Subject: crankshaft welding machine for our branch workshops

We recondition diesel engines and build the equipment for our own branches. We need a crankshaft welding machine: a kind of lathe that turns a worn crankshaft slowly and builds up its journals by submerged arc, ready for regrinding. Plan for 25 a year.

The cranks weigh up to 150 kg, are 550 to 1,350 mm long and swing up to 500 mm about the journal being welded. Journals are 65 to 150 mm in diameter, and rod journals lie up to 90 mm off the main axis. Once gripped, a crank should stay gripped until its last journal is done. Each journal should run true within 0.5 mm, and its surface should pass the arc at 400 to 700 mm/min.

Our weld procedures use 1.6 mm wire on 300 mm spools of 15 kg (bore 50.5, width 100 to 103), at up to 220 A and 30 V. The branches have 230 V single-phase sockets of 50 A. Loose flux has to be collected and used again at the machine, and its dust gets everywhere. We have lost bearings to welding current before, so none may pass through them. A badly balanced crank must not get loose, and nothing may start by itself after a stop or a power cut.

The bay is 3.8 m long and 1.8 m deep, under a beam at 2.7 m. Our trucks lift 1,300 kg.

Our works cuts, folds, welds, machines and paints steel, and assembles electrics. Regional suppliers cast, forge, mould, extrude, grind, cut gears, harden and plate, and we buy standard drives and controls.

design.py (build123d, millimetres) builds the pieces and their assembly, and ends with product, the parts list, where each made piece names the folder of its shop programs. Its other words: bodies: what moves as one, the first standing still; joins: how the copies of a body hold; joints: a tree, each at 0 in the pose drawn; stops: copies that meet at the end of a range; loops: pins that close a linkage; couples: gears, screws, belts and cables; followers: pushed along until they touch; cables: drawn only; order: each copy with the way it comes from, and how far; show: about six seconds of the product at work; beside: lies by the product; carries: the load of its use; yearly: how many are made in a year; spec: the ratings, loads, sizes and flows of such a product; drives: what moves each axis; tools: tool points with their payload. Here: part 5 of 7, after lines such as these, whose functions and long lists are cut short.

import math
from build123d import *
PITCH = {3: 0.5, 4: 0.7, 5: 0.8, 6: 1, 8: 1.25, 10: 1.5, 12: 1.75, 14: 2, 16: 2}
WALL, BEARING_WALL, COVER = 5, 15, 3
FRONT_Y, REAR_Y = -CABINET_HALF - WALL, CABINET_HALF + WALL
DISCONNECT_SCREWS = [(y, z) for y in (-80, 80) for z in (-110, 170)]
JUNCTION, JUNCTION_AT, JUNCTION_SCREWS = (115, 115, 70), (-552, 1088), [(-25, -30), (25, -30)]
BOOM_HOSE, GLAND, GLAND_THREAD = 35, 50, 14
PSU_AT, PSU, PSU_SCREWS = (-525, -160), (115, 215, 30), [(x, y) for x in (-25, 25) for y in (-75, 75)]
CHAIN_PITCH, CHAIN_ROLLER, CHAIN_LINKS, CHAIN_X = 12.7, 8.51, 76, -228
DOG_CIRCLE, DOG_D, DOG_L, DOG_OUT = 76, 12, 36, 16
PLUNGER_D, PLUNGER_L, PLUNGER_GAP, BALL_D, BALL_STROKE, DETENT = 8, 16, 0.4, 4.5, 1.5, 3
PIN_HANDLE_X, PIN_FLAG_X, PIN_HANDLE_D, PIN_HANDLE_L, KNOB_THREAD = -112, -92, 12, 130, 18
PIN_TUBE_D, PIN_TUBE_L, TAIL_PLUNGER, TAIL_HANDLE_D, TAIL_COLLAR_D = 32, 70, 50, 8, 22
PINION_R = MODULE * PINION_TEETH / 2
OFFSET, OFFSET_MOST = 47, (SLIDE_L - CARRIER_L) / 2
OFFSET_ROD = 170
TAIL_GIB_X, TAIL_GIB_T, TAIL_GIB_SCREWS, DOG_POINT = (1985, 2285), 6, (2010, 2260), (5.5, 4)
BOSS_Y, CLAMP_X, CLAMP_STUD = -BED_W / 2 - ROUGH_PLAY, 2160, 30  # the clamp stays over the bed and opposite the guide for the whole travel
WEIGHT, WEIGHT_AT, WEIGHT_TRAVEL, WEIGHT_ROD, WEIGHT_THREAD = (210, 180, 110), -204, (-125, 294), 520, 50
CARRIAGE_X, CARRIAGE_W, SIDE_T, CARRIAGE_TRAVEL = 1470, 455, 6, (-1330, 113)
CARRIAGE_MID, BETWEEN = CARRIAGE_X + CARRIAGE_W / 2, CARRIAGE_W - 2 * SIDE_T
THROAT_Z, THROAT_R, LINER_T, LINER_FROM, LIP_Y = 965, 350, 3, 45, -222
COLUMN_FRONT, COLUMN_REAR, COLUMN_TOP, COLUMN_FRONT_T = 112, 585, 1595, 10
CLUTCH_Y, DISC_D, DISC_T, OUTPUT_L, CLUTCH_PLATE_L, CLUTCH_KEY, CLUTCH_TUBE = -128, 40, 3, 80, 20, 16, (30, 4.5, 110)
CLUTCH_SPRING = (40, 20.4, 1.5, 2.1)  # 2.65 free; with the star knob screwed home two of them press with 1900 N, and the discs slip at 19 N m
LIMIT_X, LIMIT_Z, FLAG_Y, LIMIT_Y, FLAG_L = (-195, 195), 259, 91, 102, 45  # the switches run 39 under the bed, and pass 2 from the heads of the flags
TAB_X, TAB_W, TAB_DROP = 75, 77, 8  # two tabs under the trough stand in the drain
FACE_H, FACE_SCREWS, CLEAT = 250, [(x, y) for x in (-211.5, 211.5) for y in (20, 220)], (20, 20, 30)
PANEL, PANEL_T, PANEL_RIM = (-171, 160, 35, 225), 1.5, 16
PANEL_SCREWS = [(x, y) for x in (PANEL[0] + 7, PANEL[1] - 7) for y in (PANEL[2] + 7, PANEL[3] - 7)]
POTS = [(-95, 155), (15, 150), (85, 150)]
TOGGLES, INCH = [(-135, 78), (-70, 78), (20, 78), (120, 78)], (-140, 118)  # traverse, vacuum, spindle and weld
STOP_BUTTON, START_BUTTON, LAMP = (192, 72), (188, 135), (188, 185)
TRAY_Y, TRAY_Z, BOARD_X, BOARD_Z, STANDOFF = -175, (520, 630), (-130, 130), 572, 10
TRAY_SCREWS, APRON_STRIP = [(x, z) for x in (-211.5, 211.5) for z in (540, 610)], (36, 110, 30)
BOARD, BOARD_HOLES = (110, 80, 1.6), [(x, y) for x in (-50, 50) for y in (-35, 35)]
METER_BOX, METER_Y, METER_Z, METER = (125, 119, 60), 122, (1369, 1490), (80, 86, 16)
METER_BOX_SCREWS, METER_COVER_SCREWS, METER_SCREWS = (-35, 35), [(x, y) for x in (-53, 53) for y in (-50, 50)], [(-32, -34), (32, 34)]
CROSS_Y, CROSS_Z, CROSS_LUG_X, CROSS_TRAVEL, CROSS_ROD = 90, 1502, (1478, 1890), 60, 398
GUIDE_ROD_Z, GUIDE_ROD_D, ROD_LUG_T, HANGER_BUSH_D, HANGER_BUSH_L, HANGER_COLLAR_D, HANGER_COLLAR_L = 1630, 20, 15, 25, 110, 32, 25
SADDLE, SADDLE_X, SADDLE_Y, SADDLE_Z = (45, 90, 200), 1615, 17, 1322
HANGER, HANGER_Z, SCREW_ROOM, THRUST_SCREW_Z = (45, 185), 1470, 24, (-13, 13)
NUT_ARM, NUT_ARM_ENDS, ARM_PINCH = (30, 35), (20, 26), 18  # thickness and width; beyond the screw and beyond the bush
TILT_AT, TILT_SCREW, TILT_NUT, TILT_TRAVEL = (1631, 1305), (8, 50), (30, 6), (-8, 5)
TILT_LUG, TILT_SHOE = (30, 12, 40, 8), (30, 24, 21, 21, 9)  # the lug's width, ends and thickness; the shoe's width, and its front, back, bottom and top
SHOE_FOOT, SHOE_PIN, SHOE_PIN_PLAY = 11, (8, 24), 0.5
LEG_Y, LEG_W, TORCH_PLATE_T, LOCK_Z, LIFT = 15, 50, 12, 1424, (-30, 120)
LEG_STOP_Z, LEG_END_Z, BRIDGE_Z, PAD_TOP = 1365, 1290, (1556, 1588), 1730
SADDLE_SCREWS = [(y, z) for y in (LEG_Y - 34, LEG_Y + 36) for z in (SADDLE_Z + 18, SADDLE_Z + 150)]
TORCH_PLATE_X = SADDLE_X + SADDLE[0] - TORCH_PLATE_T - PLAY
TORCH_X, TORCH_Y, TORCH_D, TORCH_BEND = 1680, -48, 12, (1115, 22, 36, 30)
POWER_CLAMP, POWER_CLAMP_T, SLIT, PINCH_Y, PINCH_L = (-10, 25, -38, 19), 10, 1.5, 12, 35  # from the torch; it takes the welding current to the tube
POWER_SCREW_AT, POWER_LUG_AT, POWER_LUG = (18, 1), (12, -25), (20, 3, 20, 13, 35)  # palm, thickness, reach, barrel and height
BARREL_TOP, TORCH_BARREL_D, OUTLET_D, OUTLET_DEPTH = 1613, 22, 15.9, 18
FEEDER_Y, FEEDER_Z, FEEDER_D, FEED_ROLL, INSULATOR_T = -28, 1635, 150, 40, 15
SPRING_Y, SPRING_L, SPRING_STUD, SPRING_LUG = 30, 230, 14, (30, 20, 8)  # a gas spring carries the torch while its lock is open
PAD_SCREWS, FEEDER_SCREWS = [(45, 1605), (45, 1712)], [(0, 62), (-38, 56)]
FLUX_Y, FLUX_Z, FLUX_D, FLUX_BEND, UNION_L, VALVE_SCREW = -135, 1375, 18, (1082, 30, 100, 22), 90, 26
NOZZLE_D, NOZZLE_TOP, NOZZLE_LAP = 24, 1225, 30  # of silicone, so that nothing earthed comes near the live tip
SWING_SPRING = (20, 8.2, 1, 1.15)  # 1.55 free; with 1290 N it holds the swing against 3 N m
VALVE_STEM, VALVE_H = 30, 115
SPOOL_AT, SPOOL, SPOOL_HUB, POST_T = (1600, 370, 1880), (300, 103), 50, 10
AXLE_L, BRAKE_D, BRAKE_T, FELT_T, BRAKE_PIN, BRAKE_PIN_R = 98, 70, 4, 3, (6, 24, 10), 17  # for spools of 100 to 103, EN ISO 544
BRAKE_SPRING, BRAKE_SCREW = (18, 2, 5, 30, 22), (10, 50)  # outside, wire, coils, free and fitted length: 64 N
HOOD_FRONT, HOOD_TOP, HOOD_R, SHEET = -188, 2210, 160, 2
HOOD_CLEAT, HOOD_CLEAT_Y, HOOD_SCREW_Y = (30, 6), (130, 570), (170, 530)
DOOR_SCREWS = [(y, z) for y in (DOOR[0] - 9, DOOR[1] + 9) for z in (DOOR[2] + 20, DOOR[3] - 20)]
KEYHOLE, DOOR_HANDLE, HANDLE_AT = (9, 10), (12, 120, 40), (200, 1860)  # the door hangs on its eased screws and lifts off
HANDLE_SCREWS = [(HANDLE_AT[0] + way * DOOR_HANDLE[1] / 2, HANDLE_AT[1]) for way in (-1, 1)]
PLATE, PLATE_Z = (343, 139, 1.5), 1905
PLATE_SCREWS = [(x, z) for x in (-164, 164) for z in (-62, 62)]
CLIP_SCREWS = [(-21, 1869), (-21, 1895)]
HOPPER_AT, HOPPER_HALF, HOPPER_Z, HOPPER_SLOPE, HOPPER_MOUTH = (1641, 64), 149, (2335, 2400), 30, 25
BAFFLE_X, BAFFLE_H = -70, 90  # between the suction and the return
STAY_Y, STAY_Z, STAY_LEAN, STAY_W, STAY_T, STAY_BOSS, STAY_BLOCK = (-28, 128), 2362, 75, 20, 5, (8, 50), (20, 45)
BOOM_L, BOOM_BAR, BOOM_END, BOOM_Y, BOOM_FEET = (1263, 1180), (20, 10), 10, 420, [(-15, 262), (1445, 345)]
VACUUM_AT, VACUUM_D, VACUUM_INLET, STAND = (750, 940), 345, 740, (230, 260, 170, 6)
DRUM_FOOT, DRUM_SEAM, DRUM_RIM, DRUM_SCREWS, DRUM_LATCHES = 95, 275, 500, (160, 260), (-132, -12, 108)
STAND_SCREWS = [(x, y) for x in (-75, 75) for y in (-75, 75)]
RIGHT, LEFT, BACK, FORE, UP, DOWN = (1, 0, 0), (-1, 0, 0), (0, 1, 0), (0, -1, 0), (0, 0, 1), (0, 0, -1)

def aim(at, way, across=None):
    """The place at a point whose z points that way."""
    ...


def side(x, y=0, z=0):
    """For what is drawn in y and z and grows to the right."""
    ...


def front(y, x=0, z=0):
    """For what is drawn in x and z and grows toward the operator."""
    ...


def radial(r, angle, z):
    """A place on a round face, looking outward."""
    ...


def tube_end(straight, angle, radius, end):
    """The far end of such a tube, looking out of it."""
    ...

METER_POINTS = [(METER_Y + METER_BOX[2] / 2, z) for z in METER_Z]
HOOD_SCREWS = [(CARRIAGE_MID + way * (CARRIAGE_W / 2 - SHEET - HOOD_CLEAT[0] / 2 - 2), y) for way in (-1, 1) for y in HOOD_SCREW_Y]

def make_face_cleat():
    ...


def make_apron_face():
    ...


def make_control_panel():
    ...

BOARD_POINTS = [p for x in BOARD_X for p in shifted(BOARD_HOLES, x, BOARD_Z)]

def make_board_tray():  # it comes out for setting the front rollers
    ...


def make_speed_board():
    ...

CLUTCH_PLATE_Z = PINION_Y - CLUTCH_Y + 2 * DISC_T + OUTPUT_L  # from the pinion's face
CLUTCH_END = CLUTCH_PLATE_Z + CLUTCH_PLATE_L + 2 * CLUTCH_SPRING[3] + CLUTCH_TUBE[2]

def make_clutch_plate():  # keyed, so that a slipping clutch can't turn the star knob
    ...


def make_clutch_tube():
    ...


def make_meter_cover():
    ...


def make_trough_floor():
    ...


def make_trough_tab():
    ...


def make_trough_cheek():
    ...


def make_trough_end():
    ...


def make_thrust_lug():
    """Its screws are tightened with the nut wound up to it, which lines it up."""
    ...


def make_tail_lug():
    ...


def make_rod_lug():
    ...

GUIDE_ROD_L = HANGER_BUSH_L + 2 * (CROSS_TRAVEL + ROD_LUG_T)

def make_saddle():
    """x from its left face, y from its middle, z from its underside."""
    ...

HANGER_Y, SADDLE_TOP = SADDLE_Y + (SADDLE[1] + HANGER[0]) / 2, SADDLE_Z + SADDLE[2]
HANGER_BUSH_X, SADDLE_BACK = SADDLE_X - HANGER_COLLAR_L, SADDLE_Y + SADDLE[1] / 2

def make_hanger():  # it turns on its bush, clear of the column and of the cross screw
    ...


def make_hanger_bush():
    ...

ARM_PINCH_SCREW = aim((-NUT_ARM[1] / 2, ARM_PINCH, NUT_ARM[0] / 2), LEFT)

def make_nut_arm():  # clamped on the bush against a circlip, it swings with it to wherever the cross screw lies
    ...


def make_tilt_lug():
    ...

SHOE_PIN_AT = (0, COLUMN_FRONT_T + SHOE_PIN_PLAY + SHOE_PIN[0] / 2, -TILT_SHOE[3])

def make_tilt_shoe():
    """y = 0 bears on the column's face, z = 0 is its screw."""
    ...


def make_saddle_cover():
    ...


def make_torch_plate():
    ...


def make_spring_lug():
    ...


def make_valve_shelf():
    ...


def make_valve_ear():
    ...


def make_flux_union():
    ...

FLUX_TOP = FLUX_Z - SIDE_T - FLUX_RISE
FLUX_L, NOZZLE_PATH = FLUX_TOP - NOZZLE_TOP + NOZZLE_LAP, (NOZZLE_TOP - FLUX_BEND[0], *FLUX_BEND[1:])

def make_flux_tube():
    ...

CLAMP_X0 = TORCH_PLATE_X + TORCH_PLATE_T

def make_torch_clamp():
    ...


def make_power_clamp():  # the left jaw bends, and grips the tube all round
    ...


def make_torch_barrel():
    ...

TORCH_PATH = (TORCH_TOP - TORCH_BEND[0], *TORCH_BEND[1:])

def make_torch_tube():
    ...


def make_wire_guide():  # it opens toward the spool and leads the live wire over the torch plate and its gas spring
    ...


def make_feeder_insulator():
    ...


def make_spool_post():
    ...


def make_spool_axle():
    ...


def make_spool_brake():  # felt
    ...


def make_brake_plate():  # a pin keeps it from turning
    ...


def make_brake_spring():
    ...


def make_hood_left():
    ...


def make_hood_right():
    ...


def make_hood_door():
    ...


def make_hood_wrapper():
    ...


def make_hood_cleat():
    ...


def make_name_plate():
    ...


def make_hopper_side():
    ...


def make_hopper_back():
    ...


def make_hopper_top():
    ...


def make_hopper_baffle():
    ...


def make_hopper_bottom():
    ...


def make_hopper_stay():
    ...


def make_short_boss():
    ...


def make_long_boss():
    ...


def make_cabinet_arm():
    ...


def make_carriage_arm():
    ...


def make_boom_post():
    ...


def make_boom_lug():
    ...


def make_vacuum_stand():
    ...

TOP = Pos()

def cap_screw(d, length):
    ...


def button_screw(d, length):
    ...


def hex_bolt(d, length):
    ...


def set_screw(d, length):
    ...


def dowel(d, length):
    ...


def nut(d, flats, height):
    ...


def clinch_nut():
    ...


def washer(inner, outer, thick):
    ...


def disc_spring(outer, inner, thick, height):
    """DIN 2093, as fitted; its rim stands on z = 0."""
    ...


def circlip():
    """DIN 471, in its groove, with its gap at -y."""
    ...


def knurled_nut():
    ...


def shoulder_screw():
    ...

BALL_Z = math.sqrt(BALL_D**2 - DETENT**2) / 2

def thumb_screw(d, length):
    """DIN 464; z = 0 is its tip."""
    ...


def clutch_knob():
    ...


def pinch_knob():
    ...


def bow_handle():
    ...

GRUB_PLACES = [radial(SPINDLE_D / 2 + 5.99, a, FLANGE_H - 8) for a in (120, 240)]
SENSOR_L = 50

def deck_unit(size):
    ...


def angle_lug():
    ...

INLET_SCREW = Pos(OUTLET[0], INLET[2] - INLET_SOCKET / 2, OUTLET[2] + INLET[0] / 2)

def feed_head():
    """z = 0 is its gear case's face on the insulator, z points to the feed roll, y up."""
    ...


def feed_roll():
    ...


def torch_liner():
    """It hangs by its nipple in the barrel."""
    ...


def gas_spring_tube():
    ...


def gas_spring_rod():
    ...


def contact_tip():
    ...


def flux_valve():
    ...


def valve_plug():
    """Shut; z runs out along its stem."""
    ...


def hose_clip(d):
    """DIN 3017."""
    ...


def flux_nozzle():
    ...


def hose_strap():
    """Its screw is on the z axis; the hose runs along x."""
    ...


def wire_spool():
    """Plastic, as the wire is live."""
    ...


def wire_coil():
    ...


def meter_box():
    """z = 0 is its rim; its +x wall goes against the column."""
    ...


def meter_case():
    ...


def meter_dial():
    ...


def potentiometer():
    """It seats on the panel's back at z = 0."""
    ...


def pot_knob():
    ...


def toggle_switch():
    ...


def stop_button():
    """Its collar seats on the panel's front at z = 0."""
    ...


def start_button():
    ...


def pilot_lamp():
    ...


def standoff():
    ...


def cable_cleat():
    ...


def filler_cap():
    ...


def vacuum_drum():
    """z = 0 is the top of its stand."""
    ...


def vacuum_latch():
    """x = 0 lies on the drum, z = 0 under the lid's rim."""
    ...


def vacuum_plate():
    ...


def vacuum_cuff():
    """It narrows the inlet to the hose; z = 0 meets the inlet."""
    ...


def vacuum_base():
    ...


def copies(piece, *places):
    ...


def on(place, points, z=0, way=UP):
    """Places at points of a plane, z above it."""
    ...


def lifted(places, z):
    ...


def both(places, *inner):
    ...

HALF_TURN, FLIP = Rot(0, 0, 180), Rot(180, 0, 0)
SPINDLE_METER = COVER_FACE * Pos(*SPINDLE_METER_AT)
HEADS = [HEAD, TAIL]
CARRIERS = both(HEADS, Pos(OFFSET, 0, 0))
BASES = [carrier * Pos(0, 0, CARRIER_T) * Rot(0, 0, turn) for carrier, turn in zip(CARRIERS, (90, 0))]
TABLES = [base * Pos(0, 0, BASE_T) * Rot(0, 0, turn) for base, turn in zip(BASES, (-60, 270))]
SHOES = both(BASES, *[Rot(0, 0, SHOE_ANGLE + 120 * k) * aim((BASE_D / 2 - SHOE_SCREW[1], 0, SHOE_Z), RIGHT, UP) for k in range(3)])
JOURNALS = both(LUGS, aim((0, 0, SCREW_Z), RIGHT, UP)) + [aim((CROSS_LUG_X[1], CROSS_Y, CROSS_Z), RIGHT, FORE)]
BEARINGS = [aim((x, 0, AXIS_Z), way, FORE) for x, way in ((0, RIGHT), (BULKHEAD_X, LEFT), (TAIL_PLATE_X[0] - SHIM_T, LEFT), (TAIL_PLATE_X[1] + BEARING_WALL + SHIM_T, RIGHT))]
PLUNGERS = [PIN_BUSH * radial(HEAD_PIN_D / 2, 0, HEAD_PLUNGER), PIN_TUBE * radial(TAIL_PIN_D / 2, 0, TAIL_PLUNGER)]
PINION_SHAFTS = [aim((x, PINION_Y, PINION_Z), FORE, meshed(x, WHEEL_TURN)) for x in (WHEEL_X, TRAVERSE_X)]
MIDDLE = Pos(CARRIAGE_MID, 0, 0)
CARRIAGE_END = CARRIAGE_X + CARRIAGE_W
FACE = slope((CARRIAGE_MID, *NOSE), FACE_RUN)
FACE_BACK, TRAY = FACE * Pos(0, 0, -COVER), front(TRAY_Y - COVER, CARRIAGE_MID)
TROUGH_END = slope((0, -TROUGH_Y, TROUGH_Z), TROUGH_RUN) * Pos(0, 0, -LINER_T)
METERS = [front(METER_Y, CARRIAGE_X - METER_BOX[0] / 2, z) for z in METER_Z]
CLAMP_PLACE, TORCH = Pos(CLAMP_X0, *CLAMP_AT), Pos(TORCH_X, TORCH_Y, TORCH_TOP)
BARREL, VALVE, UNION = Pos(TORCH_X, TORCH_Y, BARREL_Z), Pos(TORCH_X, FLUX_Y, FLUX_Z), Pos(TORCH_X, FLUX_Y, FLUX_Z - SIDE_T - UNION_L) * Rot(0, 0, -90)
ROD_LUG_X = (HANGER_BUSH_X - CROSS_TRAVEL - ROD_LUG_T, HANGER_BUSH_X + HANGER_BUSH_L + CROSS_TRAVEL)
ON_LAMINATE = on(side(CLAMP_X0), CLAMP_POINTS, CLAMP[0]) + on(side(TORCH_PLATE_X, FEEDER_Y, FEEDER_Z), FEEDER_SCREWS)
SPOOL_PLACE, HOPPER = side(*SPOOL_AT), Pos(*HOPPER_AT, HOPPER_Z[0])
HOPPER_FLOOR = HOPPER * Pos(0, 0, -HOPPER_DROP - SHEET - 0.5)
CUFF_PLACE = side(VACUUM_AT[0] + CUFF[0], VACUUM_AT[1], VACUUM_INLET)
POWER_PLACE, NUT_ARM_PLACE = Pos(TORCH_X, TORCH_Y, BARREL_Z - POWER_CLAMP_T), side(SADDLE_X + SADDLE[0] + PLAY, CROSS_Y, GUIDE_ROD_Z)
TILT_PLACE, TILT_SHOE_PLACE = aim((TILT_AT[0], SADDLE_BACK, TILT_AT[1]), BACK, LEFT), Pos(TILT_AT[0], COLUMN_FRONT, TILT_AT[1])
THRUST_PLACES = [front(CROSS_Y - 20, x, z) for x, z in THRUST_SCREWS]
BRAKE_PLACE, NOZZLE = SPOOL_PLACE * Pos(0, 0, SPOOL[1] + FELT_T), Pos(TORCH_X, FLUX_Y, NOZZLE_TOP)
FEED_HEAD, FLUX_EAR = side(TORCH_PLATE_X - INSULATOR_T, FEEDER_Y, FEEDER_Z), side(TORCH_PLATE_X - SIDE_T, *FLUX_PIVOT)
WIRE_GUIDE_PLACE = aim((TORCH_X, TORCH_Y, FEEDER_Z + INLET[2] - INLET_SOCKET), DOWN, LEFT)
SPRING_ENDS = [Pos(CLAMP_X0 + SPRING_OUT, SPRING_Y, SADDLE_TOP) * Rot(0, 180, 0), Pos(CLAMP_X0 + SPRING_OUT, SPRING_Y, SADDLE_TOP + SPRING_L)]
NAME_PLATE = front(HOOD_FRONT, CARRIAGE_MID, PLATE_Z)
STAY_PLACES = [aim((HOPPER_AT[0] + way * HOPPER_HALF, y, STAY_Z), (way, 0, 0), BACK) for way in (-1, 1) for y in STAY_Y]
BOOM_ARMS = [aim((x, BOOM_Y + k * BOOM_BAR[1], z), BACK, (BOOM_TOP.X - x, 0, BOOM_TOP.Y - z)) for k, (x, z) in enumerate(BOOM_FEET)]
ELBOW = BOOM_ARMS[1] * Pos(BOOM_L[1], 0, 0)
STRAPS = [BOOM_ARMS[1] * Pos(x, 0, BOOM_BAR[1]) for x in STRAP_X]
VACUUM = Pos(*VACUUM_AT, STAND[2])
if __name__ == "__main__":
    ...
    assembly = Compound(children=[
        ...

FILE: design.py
        PINION_SHAFTS[1] * Pos(0, 0, CLUTCH_PLATE_Z) * make_clutch_plate(),  # Clutch plate-1
        *copies(disc_spring(*CLUTCH_SPRING), *both([PINION_SHAFTS[1] * Pos(0, 0, CLUTCH_PLATE_Z + CLUTCH_PLATE_L + CLUTCH_SPRING[3])], FLIP, TOP)),  # Clutch spring
        PINION_SHAFTS[1] * Pos(0, 0, CLUTCH_END - CLUTCH_TUBE[2]) * make_clutch_tube(),  # Clutch tube-1
        PINION_SHAFTS[1] * Pos(0, 0, CLUTCH_END) * clutch_knob(),  # Clutch knob-1
        front(TRAY_Y, CARRIAGE_MID) * make_board_tray(),  # Board tray-1
        TRAY * Pos(0, BOARD_Z) * Rot(0, 0, 90) * deck_unit(APRON_STRIP),  # Apron strip-1
        *copies(standoff(), *on(TRAY, BOARD_POINTS)),  # Standoff
        *copies(make_speed_board(), *[TRAY * Pos(x, BOARD_Z, STANDOFF) for x in BOARD_X]),  # Speed board
        *copies(cap_screw(3, 6), *on(TRAY, BOARD_POINTS, STANDOFF + BOARD[2])),  # Board screw
        *copies(make_face_cleat(), *[FACE_BACK * Pos(x, y, -CLEAT[1] / 2) * Rot(90, 0, 0) for x, y in FACE_SCREWS], *[Pos(CARRIAGE_MID + x, TRAY_Y + CLEAT[1] / 2, z) * HALF_TURN for x, z in TRAY_SCREWS]),  # Face cleat
        FACE_BACK * make_apron_face(),  # Apron face-1
        *copies(button_screw(6, 12), *on(FACE, FACE_SCREWS), *on(TRAY, TRAY_SCREWS)),  # Face screw
        FACE * make_control_panel(),  # Control panel-1
        *copies(button_screw(3, 6), *on(FACE, PANEL_SCREWS, PANEL_T)),  # Panel screw
        *copies(potentiometer(), *on(FACE, POTS)),  # Potentiometer
        *copies(nut(10, 16, 5), *on(FACE, POTS, PANEL_T)),  # Potentiometer nut
        *copies(pot_knob(), *on(FACE, POTS, 5)),  # Speed knob
        *copies(toggle_switch(), *on(FACE, TOGGLES)),  # Toggle switch
        FACE * Pos(*INCH) * toggle_switch(),  # Inch switch-1
        FACE * Pos(*START_BUTTON) * start_button(),  # Start button-1
        FACE * Pos(*LAMP) * pilot_lamp(),  # Pilot lamp-1
        *copies(nut(12, 18, 6), *on(FACE, [*TOGGLES, INCH], PANEL_T), *on(FACE_BACK, [START_BUTTON, LAMP], 0, DOWN)),  # Switch nut
        FACE * Pos(*STOP_BUTTON) * stop_button(),  # Stop button-1
        FACE_BACK * aim((*STOP_BUTTON, 0), DOWN) * washer(22, 29, 6),  # Stop button nut-1
        *copies(meter_box(), *METERS),  # Meter box
        *copies(cap_screw(5, 12), *[side(CARRIAGE_X + SIDE_T, y, z + up) for y, z in METER_POINTS for up in METER_BOX_SCREWS]),  # Meter box screw
        *copies(make_meter_cover(), *METERS),  # Meter cover
        *copies(button_screw(4, 10), *both(METERS, *on(TOP, METER_COVER_SCREWS, SHEET)), *[aim((CARRIAGE_X, y, z), LEFT) for y, z in CLIP_SCREWS]),  # Lid screw
        *copies(meter_case(), *lifted(METERS, SHEET), SPINDLE_METER),  # Meter
        *copies(meter_dial(), *lifted(METERS, SHEET), SPINDLE_METER),  # Meter dial
        *copies(nut(4, 7, 3.2), *both([*METERS, SPINDLE_METER * Pos(0, 0, -COVER)], *on(TOP, METER_SCREWS, 0, DOWN))),  # Meter nut
        side(CARRIAGE_MID, 0, THROAT_Z) * make_trough_floor(),  # Trough floor-1
        *copies(make_trough_tab(), *[side(CARRIAGE_MID + x, 0, THROAT_Z) for x in (-TAB_X - LINER_T, TAB_X)]),  # Trough tab
        *copies(make_trough_cheek(), side(CARRIAGE_X), side(CARRIAGE_END - LINER_T)),  # Trough cheek
        MIDDLE * TROUGH_END * make_trough_end(),  # Trough end-1
        MIDDLE * HALF_TURN * TROUGH_END * make_trough_end(),  # Trough back-1

        side(CROSS_LUG_X[0], CROSS_Y, CROSS_Z) * make_tail_lug(),  # Tail lug-1
        side(CROSS_LUG_X[1], CROSS_Y, CROSS_Z) * make_thrust_lug(),  # Thrust lug-1
        *copies(washer(6.4, 12, 1.6), *THRUST_PLACES),  # Thrust lug washer
        *copies(cap_screw(6, 55), *lifted(THRUST_PLACES, 1.6)),  # Thrust lug screw
        *copies(make_rod_lug(), *[side(x, CROSS_Y, GUIDE_ROD_Z) for x in ROD_LUG_X]),  # Rod lug
        side(ROD_LUG_X[0], CROSS_Y, GUIDE_ROD_Z) * dowel(GUIDE_ROD_D - 0.02, GUIDE_ROD_L),  # Guide rod-1
        *copies(set_screw(6, 12), *[Pos(x + ROD_LUG_T / 2, CROSS_Y, GUIDE_ROD_Z + 21.99) for x in ROD_LUG_X]),  # Guide rod screw
        Pos(SADDLE_X, SADDLE_Y, SADDLE_Z) * make_saddle(),  # Saddle-1
        Pos(SADDLE_X + SADDLE[0] / 2, HANGER_Y, HANGER_Z) * make_hanger(),  # Hanger-1
        side(HANGER_BUSH_X, CROSS_Y, GUIDE_ROD_Z) * make_hanger_bush(),  # Hanger bush-1
        NUT_ARM_PLACE * make_nut_arm(),  # Nut arm-1
        NUT_ARM_PLACE * ARM_PINCH_SCREW * cap_screw(6, 30),  # Nut arm screw-1
        NUT_ARM_PLACE * Pos(0, 0, NUT_ARM[0]) * circlip(),  # Hanger circlip-1
        TILT_PLACE * make_tilt_lug(),  # Tilt lug-1
        *copies(knurled_nut(), *[TILT_PLACE * Pos(0, 0, z) for z in (TILT_LUG[3], -TILT_NUT[1])]),  # Tilt nut
        TILT_PLACE * Pos(0, 0, -TILT_NUT[1] - TILT_TRAVEL[1]) * FLIP * hex_bolt(*TILT_SCREW),  # Tilt screw-1
        TILT_SHOE_PLACE * make_tilt_shoe(),  # Tilt shoe-1
        TILT_SHOE_PLACE * Pos(*SHOE_PIN_AT) * dowel(*SHOE_PIN),  # Shoe pin-1
        side(SADDLE_X + SADDLE[0]) * make_saddle_cover(),  # Saddle cover-1
        *copies(cap_screw(6, 16), *on(side(SADDLE_X + SADDLE[0]), SADDLE_SCREWS, SIDE_T)),  # Saddle screw

        side(TORCH_PLATE_X) * make_torch_plate(),  # Torch plate-1
        side(CLAMP_X0, LEG_Y, LEG_STOP_Z) * cap_screw(6, 10),  # Lift stop-1
        *copies(make_spring_lug(), *SPRING_ENDS),  # Spring lug
        SPRING_ENDS[0] * FLIP * gas_spring_rod(),  # Gas spring rod-1
        SPRING_ENDS[1] * gas_spring_tube(),  # Gas spring tube-1
        *copies(nut(6, 10, 5.2), *lifted(SPRING_ENDS, SPRING_LUG[2])),  # Spring nut
        side(TORCH_PLATE_X - SIDE_T) * make_valve_ear(),  # Valve ear-1
        FLUX_EAR * FLIP * disc_spring(*SWING_SPRING),  # Swing spring-1
        FLUX_EAR * FLIP * Pos(0, 0, SWING_SPRING[3]) * hex_bolt(8, 25),  # Swing bolt-1
        VALVE * Pos(0, 0, -SIDE_T) * make_valve_shelf(),  # Valve shelf-1
        UNION * make_flux_union(),  # Flux union-1
        Pos(TORCH_X, FLUX_Y, FLUX_TOP - FLUX_L) * make_flux_tube(),  # Flux tube-1
        NOZZLE * flux_nozzle(),  # Flux nozzle-1
        NOZZLE * Rot(0, 0, -90) * hose_clip(NOZZLE_D),  # Nozzle clip-1
        UNION * radial(FLUX_D / 2, 0, 18) * thumb_screw(6, 12),  # Flux thumb screw-1
        VALVE * flux_valve(),  # Flux valve-1
        VALVE * side(0, 0, VALVE_STEM) * Rot(0, 0, 180) * valve_plug(),  # Flux valve plug-1
        *copies(cap_screw(5, 10), *on(VALVE, [(0, -VALVE_SCREW), (0, VALVE_SCREW)], 5)),  # Valve screw
        CLAMP_PLACE * make_torch_clamp(),  # Torch clamp-1
        *copies(washer(6.4, 12, 1.6), *ON_LAMINATE),  # Laminate washer
        *copies(cap_screw(6, 55), *lifted(ON_LAMINATE[:2], 1.6)),  # Clamp screw
        POWER_PLACE * make_power_clamp(),  # Power clamp-1
        POWER_PLACE * Pos(*POWER_SCREW_AT, POWER_CLAMP_T) * cap_screw(5, 20),  # Power clamp screw-1
        POWER_PLACE * side(POWER_CLAMP[1], PINCH_Y, POWER_CLAMP_T / 2) * pinch_knob(),  # Pinch screw-1
        POWER_PLACE * Pos(*POWER_LUG_AT, POWER_CLAMP_T) * angle_lug(),  # Electrode lug-1
        POWER_PLACE * Pos(*POWER_LUG_AT, POWER_CLAMP_T + POWER_LUG[1]) * hex_bolt(8, 12),  # Electrode bolt-1
        BARREL * make_torch_barrel(),  # Torch barrel-1
        TORCH * make_torch_tube(),  # Torch tube-1
        Pos(TORCH_X, TORCH_Y, BARREL_TOP) * torch_liner(),  # Torch liner-1
        TORCH * tube_end(*TORCH_PATH) * contact_tip(),  # Contact tip-1
        side(TORCH_PLATE_X - INSULATOR_T) * make_feeder_insulator(),  # Feeder insulator-1
        *copies(cap_screw(6, 25), *on(side(CLAMP_X0), PAD_SCREWS)),  # Pad screw
        *copies(cap_screw(6, 30), *lifted(ON_LAMINATE[2:], 1.6)),  # Feeder screw
        FEED_HEAD * feed_head(),  # Feed head-1
        side(TORCH_X, FEEDER_Y, FEEDER_Z) * feed_roll(),  # Feed roll-1
        WIRE_GUIDE_PLACE * make_wire_guide(),  # Wire guide-1
        SPOOL_PLACE * Pos(0, 0, -POST_T) * make_spool_post(),  # Spool post-1
        SPOOL_PLACE * make_spool_axle(),  # Spool axle-1
        SPOOL_PLACE * aim((0, 0, -POST_T), DOWN) * hex_bolt(12, 30),  # Axle bolt-1
        SPOOL_PLACE * wire_spool(),  # Wire spool-1
        SPOOL_PLACE * wire_coil(),  # Wire coil-1
        SPOOL_PLACE * Pos(0, 0, SPOOL[1]) * make_spool_brake(),  # Spool brake-1
        BRAKE_PLACE * make_brake_plate(),  # Brake plate-1
        SPOOL_PLACE * Pos(BRAKE_PIN_R, 0, AXLE_L - BRAKE_PIN[2]) * dowel(*BRAKE_PIN[:2]),  # Brake pin-1
        BRAKE_PLACE * Pos(0, 0, BRAKE_T) * make_brake_spring(),  # Brake spring-1
        BRAKE_PLACE * Pos(0, 0, BRAKE_T + BRAKE_SPRING[4] - BRAKE_SCREW[1]) * thumb_screw(*BRAKE_SCREW),  # Brake screw-1

        side(CARRIAGE_X) * make_hood_left(),  # Hood left-1
        side(CARRIAGE_END - SHEET) * make_hood_right(),  # Hood right-1
        side(CARRIAGE_MID) * make_hood_wrapper(),  # Hood wrapper-1
        *copies(make_hood_cleat(), Pos(HOOD_SCREWS[0][0], 0, COLUMN_TOP), Pos(HOOD_SCREWS[-1][0], sum(HOOD_SCREW_Y), COLUMN_TOP) * HALF_TURN),  # Hood cleat
        *copies(hex_bolt(6, 12), *on(TOP, HOOD_SCREWS, COLUMN_TOP + HOOD_CLEAT[1]), *lifted(STAY_PLACES[:2], STAY_BOSS[0] + STAY_T), *lifted(STAY_PLACES[2:], STAY_BOSS[1] + STAY_T)),  # Hood bolt
        side(CARRIAGE_END) * make_hood_door(),  # Hood door-1
        side(CARRIAGE_END + SHEET, *HANDLE_AT) * bow_handle(),  # Door handle-1
        *copies(button_screw(5, 10), *on(side(CARRIAGE_END), HANDLE_SCREWS, 0, DOWN)),  # Handle screw
        NAME_PLATE * make_name_plate(),  # Name plate-1
        *copies(clinch_nut(), *on(NAME_PLATE, PLATE_SCREWS, -SHEET, DOWN), *on(side(CARRIAGE_END), DOOR_SCREWS, -SHEET, DOWN)),  # Clinch nut
        *copies(button_screw(4, 6), *on(NAME_PLATE, PLATE_SCREWS, PLATE[2]), *on(side(CARRIAGE_END), DOOR_SCREWS, SHEET)),  # Plate screw
        side(CARRIAGE_X + SHEET, CLIP_SCREWS[0][0], (CLIP_SCREWS[0][1] + CLIP_SCREWS[1][1]) / 2) * cable_cleat(),  # Cable cleat-1
        *copies(make_hopper_side(), *[HOPPER * Rot(0, 0, a) * front(0) for a in (0, 180, 270)]),  # Hopper side
        HOPPER * Rot(0, 0, 90) * front(0) * make_hopper_back(),  # Hopper back-1
        Pos(*HOPPER_AT, HOPPER_Z[1]) * make_hopper_top(),  # Hopper top-1
        side(HOPPER_AT[0] + BAFFLE_X - SHEET / 2, HOPPER_AT[1], HOPPER_Z[1]) * make_hopper_baffle(),  # Hopper baffle-1
        HOPPER_FLOOR * make_hopper_bottom(),  # Hopper bottom-1
        Pos(*HOPPER_AT, HOPPER_Z[1] + SHEET) * filler_cap(),  # Filler cap-1
        *copies(make_short_boss(), *STAY_PLACES[:2]),  # Short boss
        *copies(make_long_boss(), *STAY_PLACES[2:]),  # Long boss
        *copies(make_hopper_stay(), *[side(HOPPER_AT[0] + x, y, STAY_Z) for x in (-HOPPER_HALF - STAY_BOSS[0] - STAY_T, HOPPER_HALF + STAY_BOSS[1]) for y in STAY_Y]),  # Hopper stay

        aim((BOOM_FEET[0][0], REAR_Y, BOOM_FEET[0][1]), BACK) * make_boom_post(),  # Boom post-1
        aim((BOOM_FEET[1][0], BOOM_Y, BOOM_FEET[1][1]), BACK, RIGHT) * make_boom_lug(),  # Boom lug-1
        BOOM_ARMS[0] * make_cabinet_arm(),  # Cabinet arm-1
        BOOM_ARMS[1] * make_carriage_arm(),  # Carriage arm-1
        *copies(shoulder_screw(), BOOM_ARMS[0], ELBOW, BOOM_ARMS[1]),  # Boom pivot
        *copies(hose_strap(), *STRAPS),  # Hose strap
        *copies(cap_screw(6, 12), *lifted(STRAPS, 2)),  # Strap screw
        front(VACUUM_AT[1], VACUUM_AT[0]) * make_vacuum_stand(),  # Vacuum stand-1
        VACUUM * vacuum_base(),  # Vacuum base-1
        VACUUM * vacuum_drum(),  # Vacuum-1
        *copies(vacuum_latch(), *[VACUUM * Rot(0, 0, a) * Pos(VACUUM_D / 2 - 2.5, 0, DRUM_RIM) for a in DRUM_LATCHES]),  # Vacuum latch
        VACUUM * Rot(0, 0, -165) * vacuum_plate(),  # Vacuum plate-1
        CUFF_PLACE * vacuum_cuff(),  # Vacuum cuff-1
        *copies(cap_screw(6, 12), *on(VACUUM, STAND_SCREWS, 6)),  # Vacuum bolt
    ])


# The product

BLUE, STEEL, DARK, BLACK = "#8fb2c6 paint", "mild steel S235", "#26242a paint", "black plastic"
OILED, BRIGHT, BRONZE = "blackened steel", "steel", "phosphor bronze"


def names(text):
    """'Foot:1-2, Web' gives Foot-1, Foot-2 and Web-1."""
    found = []
    for item in text.split(", "):
        name, _, span = item.partition(":")
        ends = [int(k) for k in (span or "1").split("-")]
        found += [f"{name}-{k}" for k in range(ends[0], ends[-1] + 1)]
    return found


def made(material, finish, text):
    return {name: {"folder": name.lower().replace(" ", "_"), "material": material, "finish": finish} for name in text.split(", ")}


def standard(size, text, finish=None):
    return {name: {"bought": size, **({"finish": finish} if finish else {})} for name in text.split(", ")}


def bought(what, material, finish, grams, *threads):
    return {"bought": what, "material": material, "finish": finish, "grams": grams, **({"threads": list(threads)} if threads else {})}


def xyz(vector):
    return [round(v, 4) for v in Vector(vector)]


def point(place, *at):
    return xyz((place * Pos(*at)).position)


def way(place, direction=UP):
    return xyz((place * Pos(*direction)).position - place.position)


def male(d, z0, z1, pitch=None, place=TOP):
    return {"male": True, "d": d, "pitch": pitch or PITCH[d], "from": point(place, 0, 0, z0), "to": point(place, 0, 0, z1)}


def female(d, depth, *places, pitch=None):
    return [{**male(d, 0, -depth, pitch, place), "male": False} for place in places]


def joined(how, one, others):
    return [[names(one)[0], other, how] for other in names(others)]


def put(text, direction, travel=60):
    """One step: copies that don't touch each other, or the parts of one unit."""
    return [{"put": names(text), "from": xyz(direction), "travel": travel}]


def steer(text, *moves):
    """One step, by several straight moves from the place outward."""
    return [{"put": names(text), "path": [xyz(move) for move in moves]}]


def lay(text, direction, travel=60):
    """One step for each entry."""
    return [step for item in text.split(", ") for step in put(item, direction, travel)]


def group(name, first, steps, direction, travel):
    return [{"group": name, "steps": [{"put": names(first)}, *steps]}, {"put": [f"@{name}"], "from": xyz(direction), "travel": travel}]


def hinge(name, base, place, **more):
    return {"name": name, "type": "hinge", "on": base, "moves": name, "at": point(place, 0, 0, 0), "axis": way(place), **more}


def slide(name, base, at, axis, travel, **more):
    return {"name": name, "type": "slide", "on": base, "moves": name, "at": xyz(at), "axis": xyz(axis), "range": list(travel), **more}


def stops(joint, travel, low, high):
    return [{"joint": joint, "at": at, "between": names(pair)} for at, pair in zip(travel, (low, high))]


def nth(k, text):
    """The copies of the head (0) or the tail (1), from how many each has."""
    counts = [item.partition("*") for item in text.split(", ")]
    return ", ".join(f"{name}:{k * int(n or 1) + 1}-{(k + 1) * int(n or 1)}" for name, _, n in counts)


def screw_steps(k, rod):
    out, face = way(JOURNALS[k]), way(JOURNALS[k], RIGHT)
    return (put(rod, out, 540 if k == 2 else 200) + put(nth(k, "Screw journal"), out) + put(nth(k, "Grub screw"), face, 10) + lay(nth(k, "Screw lug, Lug screw*2, Screw knob, Knob washer, Knob bolt"), out)
            + put(nth(k, "Knob grub screw"), face, 12))


def head_steps(k):
    base, out, back = BASES[k], way(HEADS[k]), way(HEADS[k], DOWN)
    bench = (lay(nth(k, "Index bush, Friction ring"), out) + put(nth(k, "Index lock"), way(base, RIGHT), 40) + put(nth(k, "Trim arm"), way(base, BACK), 45)
             + put(f"Trim screw:{2 * k + 1}", way(base, LEFT), 25) + put(f"Trim screw:{2 * k + 2}", way(base, RIGHT), 25) + put(nth(k, "Turntable"), out)
             + [step for i in range(3 * k, 3 * k + 3) for step in lay(nth(i, "Clamp shoe, Shoe screw"), way(SHOES[i]), 40)]
             + lay(nth(k, "Thrust washer, Index spring, Retainer, Retainer screw, Carrier, Offset nut, Base screw*4, Gib*2, Gib screw*8"), back, 80)
             + put(nth(2 * k, "Gib adjuster*4"), way(HEADS[k], FORE), 30) + put(nth(2 * k + 1, "Gib adjuster*4"), way(HEADS[k], BACK), 30))
    return (lay(nth(k, "Slide plate, Nose screw*4, Slide stop"), out) + group(f"offset head {k + 1}", nth(k, "Chuck base"), bench, way(HEADS[k], RIGHT), 320) + screw_steps(k, nth(k, "Offset screw"))
            + put(("Head slide lock", "Tommy screw")[k], way(HEADS[k], FORE), 40) + put(nth(k, "Chuck, Chuck jaw*3"), out) + put(nth(k, "Chuck screw*3"), out, 110))


def bearing_steps(k):
    out = way(BEARINGS[k])
    unit = put(nth(k, "Bearing housing, Bearing ring"), out, 150 if k == 3 else 70)
    return unit + put(nth(k, "Bearing bolt*4"), out) if k < 2 else put(nth(k - 2, "Bearing shim"), out) + unit + lay(nth(k - 2, "Insulating bush*4, Bearing washer*4, Tail bearing bolt*4"), out)


def plunger_steps(k):
    return put(nth(k, "Ball plunger, Plunger ball"), way(PLUNGERS[k]), 35)


def ball_joint(k, base):
    return slide(f"ball {k + 1}", base, PLUNGERS[k].position, way(PLUNGERS[k]), BALL_TRAVEL)


def grub_steps(*bearings):
    return [step for k in bearings for i in (0, 1) for step in steer(f"Bearing grub screw:{2 * k + i + 1}", Vector(way(BEARINGS[k] * GRUB_PLACES[i])) * 12, *[Vector(way(BEARINGS[k])) * 12] * (k % 2), (0, 90, 0), (0, 0, 200))]


def head_bodies(k, end):
    return {
        f"{end} offset": names(nth(k, "Carrier, Gib*2, Gib screw*8, Offset nut, Chuck base, Base screw*4, Index bush, Friction ring, Index lock, Trim arm, Trim screw*2, Clamp shoe*3, Shoe screw*3, Gib adjuster*8") + ", " + ("Head slide lock, Braid lug, Braid bolt", "Tommy screw")[k]),
        f"{end} offset screw": names(nth(k, f"Offset screw, Screw knob, {SCREW_SET}")),
        f"{end} index": names(nth(k, "Turntable, Thrust washer, Index spring, Retainer, Retainer screw, Chuck, Chuck jaw*3, Chuck screw*3")),
    }


def head_joints(k, end, **after):
    return [
        slide(f"{end} offset", f"{end} spindle", CARRIERS[k].position, way(HEADS[k], RIGHT), OFFSET_TRAVEL, holds_by=names(("Head slide lock", "Tommy screw")[k] + f", Slide plate:{k + 1}"), **after),
        hinge(f"{end} offset screw", f"{end} spindle", JOURNALS[k], range=turns(OFFSET_TRAVEL), **after),
        hinge(f"{end} index", f"{end} offset", TABLES[k], holds_by=names(f"Clamp shoe:{3 * k + 1}, Turntable:{k + 1}"), **after),
    ]


def turns(travel, d=16):
    return [-360 * t / PITCH[d] for t in reversed(travel)]


def lead_screw(joint, screw, pair, d=16):
    return {"follows": joint, "drive": screw, "ratio": -PITCH[d] / 360, "between": names(pair)}


SCREW_SET = "Screw journal, Grub screw, Knob grub screw, Knob washer, Knob bolt"
SPINDLE_SET = "Bearing ring*2, Bearing grub screw*4, Slide plate, Nose screw*4, Slide stop, Screw lug, Lug screw*2"
OFFSET_TRAVEL, ROLL = (-OFFSET, OFFSET_MOST - OFFSET), math.radians(PINION_R)
CLEAR_OF_TAIL = {"after": {"carriage": -700}}
BALL_TRAVEL = [round(PLUNGER_GAP + BALL_D / 2 - BALL_Z - out, 2) for out in (BALL_STROKE, 0)]
UCF, WELDER = "square-flange ball bearing 208, shaft 40, bolts on 102", "constant-voltage welding supply 230 V, 250 A at 35 V, limited to 32 V, with fan, fuses and thermal cut-out"
WORM, TRAVERSE_UNIT = "worm gear motor 180 V DC 370 W with spring-applied brake 2 N m, 60:1, 29 rpm, 67 N m", "double-worm gear motor 24 V DC 15 W with encoder, 6000:1, 0.3 rpm, 20 N m, hollow output 20"
FEEDER, CHUCK, VALVE_UNIT = "wire feed head with worm gear motor 24 V DC 60 W and encoder, roll 40, wire 1.6", "three-jaw scroll chuck 203, plain back", "flux plug valve, bore 14"
BRUSH_UNIT, JUNCTION_UNIT = "earthing brush 300 A in spring holder on an insulating foot", "junction box 115 x 115 x 70 with terminals and cable gland, 230 V 16 A"
GAS_SPRING, SPOOL_UNIT, HOSE_END = "gas spring 6/15, stroke 160, 120 N, studs M6", "plastic spool D300 with 15 kg of welding wire 1.6", "end of a rubber hose 25 x 32 with its worm-drive clip DIN 3017"
SWITCH, VACUUM_UNIT, METER_UNIT = "safety disconnect 240 V 60 A with fuses 50 A and cable gland M32", "flux recovery vacuum 230 V 1100 W with filter and thermal cut-out", "moving-coil panel meter 80 x 86, 50 V, 60 mV scaled to 300 A, or 5-0-5 A"
PLUNGER_UNIT, NOZZLE_UNIT = "ball plunger M8 x 16 with slot and thread lock, 15 to 30 N", "silicone elbow hose 18 x 24, 30 degrees, cut to length, with its worm-drive clip DIN 3017"

PIECES = {
    **made(STEEL, BLUE, "Right wall, Left wall, Front frame, Rear wall, Supply floor, Drive deck, Bulkhead, Top rail, Foot, Gusset, Cord bar, Front cover, Top cover, Pin bush, Pin lug, Brush bracket, Nut plate, "
           "Lower flange, Web, Rack bar, Pedestal foot, Pedestal leg, Pedestal web, Pedestal cap, Boom post, Boom lug, Tail base, Upright foot, Upright side, Upright end, Barrel, Pin plate, Bearing plate, Pin tube, "
           "Tail apron, Wheel boss, Tail guide, Keeper, Weight gib, Screw knob, Left side, Right side, Rear roller wall, Guide lug, Throat liner, Sump, Sump slope, Spigot, Column front, Column back, "
           "Column top, Rear duct, Heel plate, Kick plate, Wiper strip, Board tray, Face cleat, Apron face, Meter cover, Trough cheek, Trough end, Tail lug, Thrust lug, Rod lug, Saddle, Hanger, Nut arm, Tilt lug, Saddle cover, "
           "Torch plate, Spring lug, Valve ear, Valve shelf, Flux union, Spool post, Hood left, Hood right, Hood wrapper, Hood cleat, Hood door, Hopper side, Hopper back, Hopper top, Hopper baffle, Hopper bottom, Short boss, Long boss, Hopper stay"),
    **made("structural steel S355", BLUE, "Upper flange"),
    **made("structural steel S355", "#6a5850 steel", "Way"),
    **made(STEEL, DARK, "Front roller wall, Carriage floor, Cabinet arm, Carriage arm"),
    **made(STEEL, "#6a5850 steel", "Shelf, Trough floor, Trough tab, Vacuum stand"),
    "Trough back": made(STEEL, "#6a5850 paint", "Trough end")["Trough end"],
    **made(STEEL, OILED, "Chain wheel, Spatter flap, Screw lug, Weight hub, Retainer, Spool axle, Brake plate, Clutch plate, Clutch tube, Gib, Roller spacer, Pin arm, Upright shim"),
    **made("steel C45", OILED, "Head spindle, Tail spindle, Slide plate, Weight bar, Drive sleeve, Wheel hub, Friction ring, Pinion"),
    **made("steel C45", BLUE, "Turntable, Rack"),
    **made("steel C45", BRIGHT, "Screw journal, Wheel shaft, Traverse shaft"),
    **made("alloy steel 42CrMo4", BRIGHT, "Tail pin"),
    "Pin handle": {**made("steel C45", OILED, "Pin handle")["Pin handle"], "threads": [male(PIN_HANDLE_D, 0, -KNOB_THREAD)]},
    **made("steel C45", BRIGHT, "Head pin"),
    **made("cast iron", BLUE, "Carrier, Chuck base, Counterweight, Handwheel"),
    **made(BRONZE, "bronze", "Slip ring, Offset nut, Index bush, Thrust washer, Tail gib, Hanger bush, Clamp shoe, Tilt shoe"),
    **made("aluminium 6061-T6", BLUE, "Badge"),
    **made("aluminium 6061-T6", DARK, "Name plate, Serial plate, Control panel"),
    **made("PET", "white plastic", "Bearing shim"),
    **made("spring steel", BRIGHT, "Brake spring"),
    **made("phenolic laminate", "#4a2c22 plastic", "Torch clamp, Feeder insulator"),
    **made("felt", "grey felt", "Wiper, Spool brake"),
    **made("copper", "copper", "Torch barrel"),
    **made("brass C260", "brass", "Torch tube"),
    **made("brass C360", "brass", "Power clamp"),
    **made("stainless steel 304", "stainless steel", "Flux tube"),
    **made("FR4", "green", "Speed board"),
    **made("stainless steel 304", "stainless steel", "Wire guide"),

    **standard("ISO7380 M3x6", "Panel screw"), **standard("ISO7380 M3x8", "Badge screw", BLUE), **standard("ISO7380 M4x6", "Plate screw"), **standard("ISO7380 M4x10", "Lid screw", BLUE), **standard("ISO7380 M5x14", "Wiper screw", BLUE),
    **standard("ISO7380 M5x8", "Cover screw, Duct screw", BLUE), **standard("ISO7380 M5x10", "Handle screw"), **standard("ISO7380 M5x12", "Tie screw", BLUE), **standard("ISO7380 M6x12", "Face screw", BLUE), **standard("ISO7380 M6x16", "Top screw", BLUE),
    **standard("ISO4762 M3x6", "Board screw"), **standard("ISO4762 M4x8", "Unit screw"), **standard("ISO4762 M4x10", "Deck screw"), **standard("ISO4762 M5x10", "Valve screw"), **standard("ISO4762 M5x12", "Meter box screw"), **standard("ISO4762 M5x20", "Power clamp screw"),
    **standard("ISO4762 M6x10", "Lift stop"), **standard("ISO4762 M6x12", "Box screw, Brush screw, Strap screw, Vacuum bolt"), **standard("ISO4762 M6x16", "Traverse bolt, Saddle screw"), **standard("ISO4762 M6x40", "Chain wheel screw"),
    **standard("ISO4762 M6x25", "Pad screw"), **standard("ISO4762 M6x30", "Feeder screw, Nut arm screw"), **standard("ISO4762 M6x55", "Clamp screw, Thrust lug screw"), **standard("ISO4762 M6x65", "Pin flag"), **standard("ISO4762 M8x20", "Slide stop"),
    **standard("ISO4762 M8x25", "Slip ring screw, Index lock"), **standard("ISO4762 M8x35", "Lug screw"), **standard("ISO4762 M8x55", "Weight gib screw"), **standard("ISO4762 M10x10", "Tailstock stop"),
    **standard("ISO4762 M10x70", "Chuck screw"), **standard(f"ISO4762 M12x{FLAG_L}", "Limit flag"),
    **standard("ISO10642 M6x30", "Rack screw"), **standard("ISO10642 M8x30", "Gib screw"), **standard("ISO10642 M8x40", "Weight bar screw"), **standard("ISO10642 M10x40", "Nose screw"),
    **standard("ISO10642 M10x60", "Base screw"), **standard("ISO10642 M12x30", "Retainer screw"), **standard("ISO10642 M12x50", "Spindle end screw"),
    **standard("ISO4017 M6x10", "Supply bolt, Earth bolt"), **standard("ISO4017 M6x12", "Hood bolt", BLUE), **standard("ISO4017 M8x12", "Knob bolt, Electrode bolt"), **standard("ISO4017 M8x16", "Bracket bolt, Braid bolt"),
    **standard("ISO4017 M8x25", "Gearmotor bolt, Keeper bolt, Swing bolt"), **standard("ISO4017 M8x50", "Tilt screw"), **standard("ISO4017 M10x30", "Upright bolt", BLUE), **standard("ISO4017 M12x25", "Pedestal bolt", BLUE), **standard("ISO4017 M12x30", "Axle bolt"),
    **standard("ISO4017 M12x40", "Tail bearing bolt"), **standard("ISO4017 M14x30", "Bearing bolt"), **standard("ISO4017 M16x35", "Levelling bolt", BLUE),
    **standard("ISO4026 M5x5", "Grub screw"), **standard("ISO4026 M6x8", "Knob grub screw"), **standard("ISO4026 M6x10", "Sprocket screw"), **standard("ISO4026 M6x12", "Guide rod screw"),
    **standard("ISO4026 M6x20", "Handwheel screw, Gib adjuster"), **standard("ISO4026 M8x6", "Bearing grub screw"), **standard("ISO4026 M8x10", "Sleeve screw"), **standard("ISO4026 M8x20", "Trim screw, Slip ring set screw"), **standard("ISO4026 M10x25", "Head slide lock"), **standard("ISO4026 M12x16", "Shoe screw"),
    **standard("ISO4032 M4", "Meter nut"), **standard("ISO4032 M6", "Spring nut"), **standard("CLINCH M4", "Clinch nut"), **standard("ISO4035 M6", "Flag nut"), **standard("ISO4035 M8", "Jam nut"), **standard("ISO4035 M10x0.75", "Potentiometer nut"), **standard("ISO4035 M12x1", "Switch nut, Sensor nut"), **standard("ISO4035 M12", "Limit flag nut"), **standard("ISO4035 M16", "Levelling nut", BLUE),
    **standard("ISO4035 M16x1.5", "Follower nut"), **standard("ISO7089 M6", "Laminate washer, Thrust lug washer"), **standard("ISO7089 M8", "Knob washer"), **standard("ISO7089 M12", "Bearing washer"),
    **standard(f"ISO2338 {TAIL_HANDLE_D}x80", "Tail pin handle"), **standard(f"ROD M16x{OFFSET_ROD}", "Offset screw"), **standard(f"ROD M16x{WEIGHT_ROD}", "Weight screw"), **standard(f"ROD M16x{CROSS_ROD}", "Cross screw"),

    "Sleeve key": bought("parallel key DIN6885 A 12 x 8 x 70", "steel C45", BRIGHT, 50),
    "Weight key": bought("parallel key DIN6885 A 12 x 8 x 36", "steel C45", BRIGHT, 25),
    "Handwheel key": bought("parallel key DIN6885 A 6 x 6 x 32", "steel C45", BRIGHT, 9),
    "Traverse key": bought(f"parallel key DIN6885 A 6 x 6 x {CLUTCH_KEY}", "steel C45", BRIGHT, 4),
    "Brake pin": bought("hardened dowel pin 6 m6 x 24, ISO 8734", "hardened steel", BRIGHT, 5),
    "Index spring": bought("disc spring DIN 2093 C 50 x 25.4 x 1.25, 2.85 high", "spring steel", OILED, 14),
    "Clutch spring": bought("disc spring DIN 2093 B 40 x 20.4 x 1.5, 2.65 high", "spring steel", OILED, 11),
    "Swing spring": bought("disc spring 20 x 8.2 x 1, 1.55 high", "spring steel", OILED, 2),
    "Tail gib screw": bought("set screw with dog point ISO 4028 M8 x 25", "alloy steel", OILED, 7, male(8, 0, 25 - DOG_POINT[1])),
    "Insulating bush": bought("insulating shoulder bush for M12, 13 x 16 x 15, flange 26 x 3", "phenolic laminate", "#6b4a30 plastic", 3),
    "Trim arm": bought("hardened dowel pin 8 m6 x 40, ISO 8734", "hardened steel", BRIGHT, 16),
    "Drive pin": bought(f"hardened dowel pin {DOG_D} m6 x {DOG_L}, ISO 8734", "hardened steel", BRIGHT, 32),
    "Shoe pin": bought("hardened dowel pin 8 m6 x 24, ISO 8734", "hardened steel", BRIGHT, 9),
    "Arm cross pin": bought("slotted spring pin ISO 8752 6 x 30", "spring steel", OILED, 4),
    "Hanger circlip": {**bought("shaft circlip DIN 471 25 x 1.2, groove 23.9 x 1.3", "spring steel", OILED, 1.8), "flexible": True},
    "Upright washer": bought("thick washer DIN 7349 10.5 x 25 x 4", "steel", BLUE, 12),
    "Follower washer": bought("thick washer DIN 7349 17 x 40 x 6", "steel", "zinc steel", 48),
    "Guide rod": bought(f"hardened and ground shaft 20 g6 x {GUIDE_ROD_L}", "hardened shaft steel", BRIGHT, 640),
    "Spring pin": bought("slotted spring pin ISO 8752 6 x 40", "spring steel", OILED, 5),
    "Boom pivot": bought("shoulder screw ISO 7379 10 x 10, M8", "alloy steel", OILED, 20, male(8, 0, -13)),
    "Flanged bush": bought("flanged sintered bush 20 x 24 x 15, flange 32 x 3", "sintered bronze", "bronze", 21),
    "Ball plunger": bought(PLUNGER_UNIT, "steel", OILED, 4, male(PLUNGER_D, PLUNGER_GAP, PLUNGER_GAP + PLUNGER_L)),
    "Plunger ball": bought(PLUNGER_UNIT, "hardened steel", BRIGHT, 0.4),
    "Tommy screw": bought("tommy screw DIN 6304 M10 x 40", "steel", OILED, 70, male(10, 0, 40)),
    "Flux thumb screw": bought("knurled thumb screw DIN 464 M6 x 12", "steel", "zinc steel", 25, male(6, 0, 12)),
    "Tilt nut": bought("flat knurled nut M8, 30 x 6", "brass", "brass", 33, *female(TILT_SCREW[0], TILT_NUT[1], FLIP)),
    "Brake screw": bought("knurled thumb screw DIN 464 M10 x 50, with thread lock", "steel", "zinc steel", 140, male(BRAKE_SCREW[0], 0, BRAKE_SCREW[1])),
    "Pinch screw": bought(f"insulating knurled knob 32 with stud M5 x {PINCH_L}", "phenolic plastic", "#4a2c22 plastic", 18, male(5, 0, -PINCH_L)),
    "Door handle": bought("bow handle 12 x 120, M5", "aluminium", BLACK, 55, *female(5, 10, *[aim((way * DOOR_HANDLE[1] / 2, 0, 0), DOWN) for way in (-1, 1)])),
    "Ball knob": bought("ball knob 35, M12", "phenolic plastic", BLACK, 27, *female(PIN_HANDLE_D, KNOB_THREAD + 1, FLIP)),
    "Clutch knob": bought("star knob 84 with stud M12 x 30", "aluminium", "#d8d2c8 paint", 260, male(12, 0, -30)),
    "Cross knob": bought("star knob 80, bore 12", "cast iron", "#4f6472 paint", 560, *female(6, 8, radial(14, 0, 6))),
    "Crank handle": bought("revolving machine handle 22 x 72, M8", "steel", BRIGHT, 170, male(8, 0, -12)),
    "Clamp lever": bought(f"adjustable (ratcheting) clamping lever M12 x {CLAMP_STUD}, 108 long", "steel", BLUE, 255, male(12, 0, CLAMP_STUD)),
    "Bump stop": bought("rubber bump stop 30 x 30 with stud M8 x 10", "rubber", "black rubber", 35, male(8, 0, -10)),
    "Cam follower": bought("sealed cam follower KR35, stud M16 x 1.5", "bearing steel", BRIGHT, 170, male(16, -15, -32, 1.5)),
    "Friction disc": bought("friction washer 20 x 40 x 3", "phenolic laminate", "#6b4a30 plastic", 5),
    "Bearing housing": bought(UCF, "cast iron", "#7f9db4 paint", 1620),
    "Bearing ring": bought(UCF, "bearing steel", OILED, 280, *female(8, 5.99, *GRUB_PLACES)),
    "Chuck": bought(CHUCK, "cast iron", "#66504a steel", 15200),
    "Chuck jaw": bought(CHUCK, "hardened steel", "#4b403c steel", 750),
    "Spindle gearmotor": bought(WORM, "cast iron", "grey paint", 15500),
    "Gearmotor shaft": bought(WORM, "steel C45", BRIGHT, 500),
    "Small sprocket": bought("sprocket 08B-1, 15 teeth, bore 25, keyway 8", "steel C45", BRIGHT, 300, *female(6, 10, radial(22.5, 90, 16))),
    "Chain": bought(f"roller chain 08B-1, simplex, {CHAIN_LINKS} pitches", "steel", OILED, 680),
    "Brush foot": bought(BRUSH_UNIT, "phenolic laminate", "#4a2c22 plastic", 50),
    "Brush holder": bought(BRUSH_UNIT, "brass", "brass", 430),
    "Brush": bought(BRUSH_UNIT, "copper graphite", "copper", 190),
    "Proximity switch": bought("inductive proximity switch M12 x 50, flush, 24 V, 4 mm", "brass", "nickel", 30, male(12, 0, -SENSOR_L, 1)),
    "Welding supply": bought(WELDER, "steel", BLUE, 125000),
    "Supply face": bought(WELDER, "steel", "#27517f paint", 2800),
    "Supply filter": bought(WELDER, "steel", "#151312 paint", 300),
    "Supply grille": bought(WELDER, "steel", "#6d7075 paint", 400),
    "Supply wheel": bought(WELDER, "bakelite", BLACK, 500),
    "Supply dial": bought(WELDER, "aluminium", "#cdb99f paint", 80),
    "Supply knob": bought(WELDER, "bakelite", BLACK, 100),
    "Supply meter": bought(WELDER, "ABS", "#bdb4a6 plastic", 120),
    "Supply terminal": bought(WELDER, "brass", BLACK, 120),
    "Supply mains box": bought(WELDER, "steel", BLUE, 600),
    "Supply gland": bought(WELDER, "brass", "nickel", 60),

    "Disconnect": bought(SWITCH, "steel", "#8e8b88 paint", 7000, *female(6, 12, *[aim((y, z, 0), DOWN) for y, z in DISCONNECT_SCREWS])),
    "Disconnect lever": bought(SWITCH, "steel", "#6e2622 paint", 200),
    "Disconnect gland": bought(SWITCH, "brass", "nickel", 75),
    "Junction gland": bought(JUNCTION_UNIT, "brass", "nickel", 30),
    "Junction box": bought(JUNCTION_UNIT, "steel", BLUE, 700, *female(6, 12, *[aim((x, z, 0), DOWN) for x, z in JUNCTION_SCREWS])),
    "Mains plug": bought("mains plug 250 V 50 A with earth", "rubber", "black rubber", 300),
    "Control supply": bought("power supply 230 V to 24 V 200 W", "aluminium", "aluminium", 700, *female(4, 5, *[aim((x, y, 0), DOWN) for x, y in PSU_SCREWS])),
    "Spindle drive": bought("regenerative DC motor controller 230 V to 180 V 4 A, fused, with isolated inputs and brake output", "aluminium", "aluminium", 450),
    "Contactor": bought("contactor 3 poles 65 A with two auxiliary contacts 10 A, coil 24 V", "PA6", "grey plastic", 850),
    "Terminal strip": bought("terminal block 600 V 65 A with earth stud and fuses", "PA6", "grey plastic", 300),
    "Vacuum relay": bought("power relay 230 V 16 A, coil 24 V, with cover", "PA6", "grey plastic", 80),
    "Apron strip": bought("terminal strip, 20 poles, 10 A", "PA6", "grey plastic", 90),
    "Shunt": bought("shunt 300 A 60 mV in an insulating housing", "PA6", "grey plastic", 600),
    "Meter fuses": bought("fuse block with three fuses 1 A", "PA6", "grey plastic", 45),
    "Braid lug": bought("cable lug DIN 46234, M8, 50 mm2", "copper", "tin", 24),
    "Electrode lug": bought("cable lug, angled 90 degrees, M8, 50 mm2", "copper", "tin", 30),
    "Tie mount": bought("cable tie mount with insert M5", "PA6", BLACK, 4, *female(5, 8, aim((0, 0, 0), DOWN))),
    "Earth lug": bought("ring terminal DIN 46234, M6, 10 mm2", "copper", "tin", 4),
    "Traverse gearmotor": bought(TRAVERSE_UNIT, "aluminium", "#2a2828 paint", 4200),
    "Traverse output": bought(TRAVERSE_UNIT, "steel", BRIGHT, 600),
    "Feed head": bought(FEEDER, "aluminium", "#44484c paint", 7500, *female(6, 15, *on(TOP, FEEDER_SCREWS)), *female(5, 5, INLET_SCREW)),
    "Feed roll": bought(FEEDER, "hardened steel", BRIGHT, 220),
    "Torch liner": bought("steel spiral liner 4.5 x 2 with nipple, cut to length", "spring steel", BRIGHT, 45),
    "Gas spring tube": bought(GAS_SPRING, "steel", "black paint", 95, male(6, 0, SPRING_STUD)),
    "Gas spring rod": bought(GAS_SPRING, "steel", "chrome", 50, male(6, 0, -SPRING_STUD)),
    "Contact tip": bought("contact tip M6 for wire 1.6", "copper", "copper", 16, male(6, 0, -8)),
    "Flux valve": bought(VALVE_UNIT, "brass", "#7a5a48 brass", 650),
    "Flux valve plug": bought(VALVE_UNIT, "brass", OILED, 130),
    "Wire spool": bought(SPOOL_UNIT, "PS", BLACK, 750),
    "Wire coil": bought(SPOOL_UNIT, "steel", "copper", 15000),
    "Hose end": bought(HOSE_END, "rubber", "#3a322e rubber", 12),  # the rest of each hose is among the cables
    "Hose clip": bought(HOSE_END, "stainless steel", "stainless steel", 18),
    "Flux nozzle": bought(NOZZLE_UNIT, "silicone", "#a89f98 rubber", 50),
    "Nozzle clip": bought(NOZZLE_UNIT, "stainless steel", "stainless steel", 15),
    "Hose strap": bought("one-hole pipe strap 35, band 15 wide, for M6", "steel", "zinc steel", 23),
    "Hose gland": bought("cable gland M50 x 1.5 with long thread, cable 27 to 35 mm", "PA6", BLACK, 70, male(GLAND, 0, -GLAND_THREAD, 1.5)),
    "Hose elbow": bought("cable gland with 45 degree elbow, M50 x 1.5 with long thread, cable 27 to 35 mm", "PA6", BLACK, 120, male(GLAND, 0, -GLAND_THREAD, 1.5)),
    "Gland nut": bought("gland locknut M50 x 1.5", "brass", "nickel", 38, *female(GLAND, 5, FLIP, pitch=1.5)),
    "Meter box": bought("die-cast box 125 x 119 x 60", "aluminium", BLUE, 480, *female(4, 14, *on(TOP, METER_COVER_SCREWS)), *female(5, 7, *[aim((METER_BOX[0] / 2, y, -METER_BOX[2] / 2), RIGHT) for y in METER_BOX_SCREWS])),
    "Meter": bought(METER_UNIT, "ABS", "#3c3e42 plastic", 160, *[male(4, 0, -10, place=place) for place in on(TOP, METER_SCREWS)]),
    "Meter dial": bought(METER_UNIT, "PC", "#dcd6d0 plastic", 12),
    "Potentiometer": bought("rotary potentiometer 10k, bush M10, shaft 6", "steel", "zinc steel", 25, male(10, 0, 8, 0.75)),
    "Speed knob": bought("skirted control knob 42 for shaft 6", "ABS", BLACK, 18),
    "Toggle switch": bought("toggle switch M12, DPDT, centre off, 10 A", "brass", "nickel", 30, male(12, 0, 12, 1)),
    "Inch switch": bought("toggle switch M12, SPDT, sprung to centre off, 10 A", "brass", "nickel", 28, male(12, 0, 12, 1)),
    "Start button": bought("push button M12, momentary, 24 V 2 A, lit", "brass", "#3a4a3e plastic", 14, male(12, 0, -20, 1)),
    "Pilot lamp": bought("LED pilot lamp M12, 24 V 20 mA", "brass", "#3a4a3e plastic", 12, male(12, 0, -20, 1)),
    "Stop button": bought("latching emergency stop button 22 mm, 2 NC, 24 V 10 A", "PA6", "#8e3226 plastic", 56, male(22, 0, -13, 1.5)),
    "Stop button nut": bought("ring nut M22 x 1.5", "PA6", "grey plastic", 4, *female(22, 6, FLIP, pitch=1.5)),
    "Standoff": bought("male-female hexagon standoff M3 x 10 + 6", "brass", "brass", 2, male(3, 0, -6), *female(3, 7, Pos(0, 0, STANDOFF))),
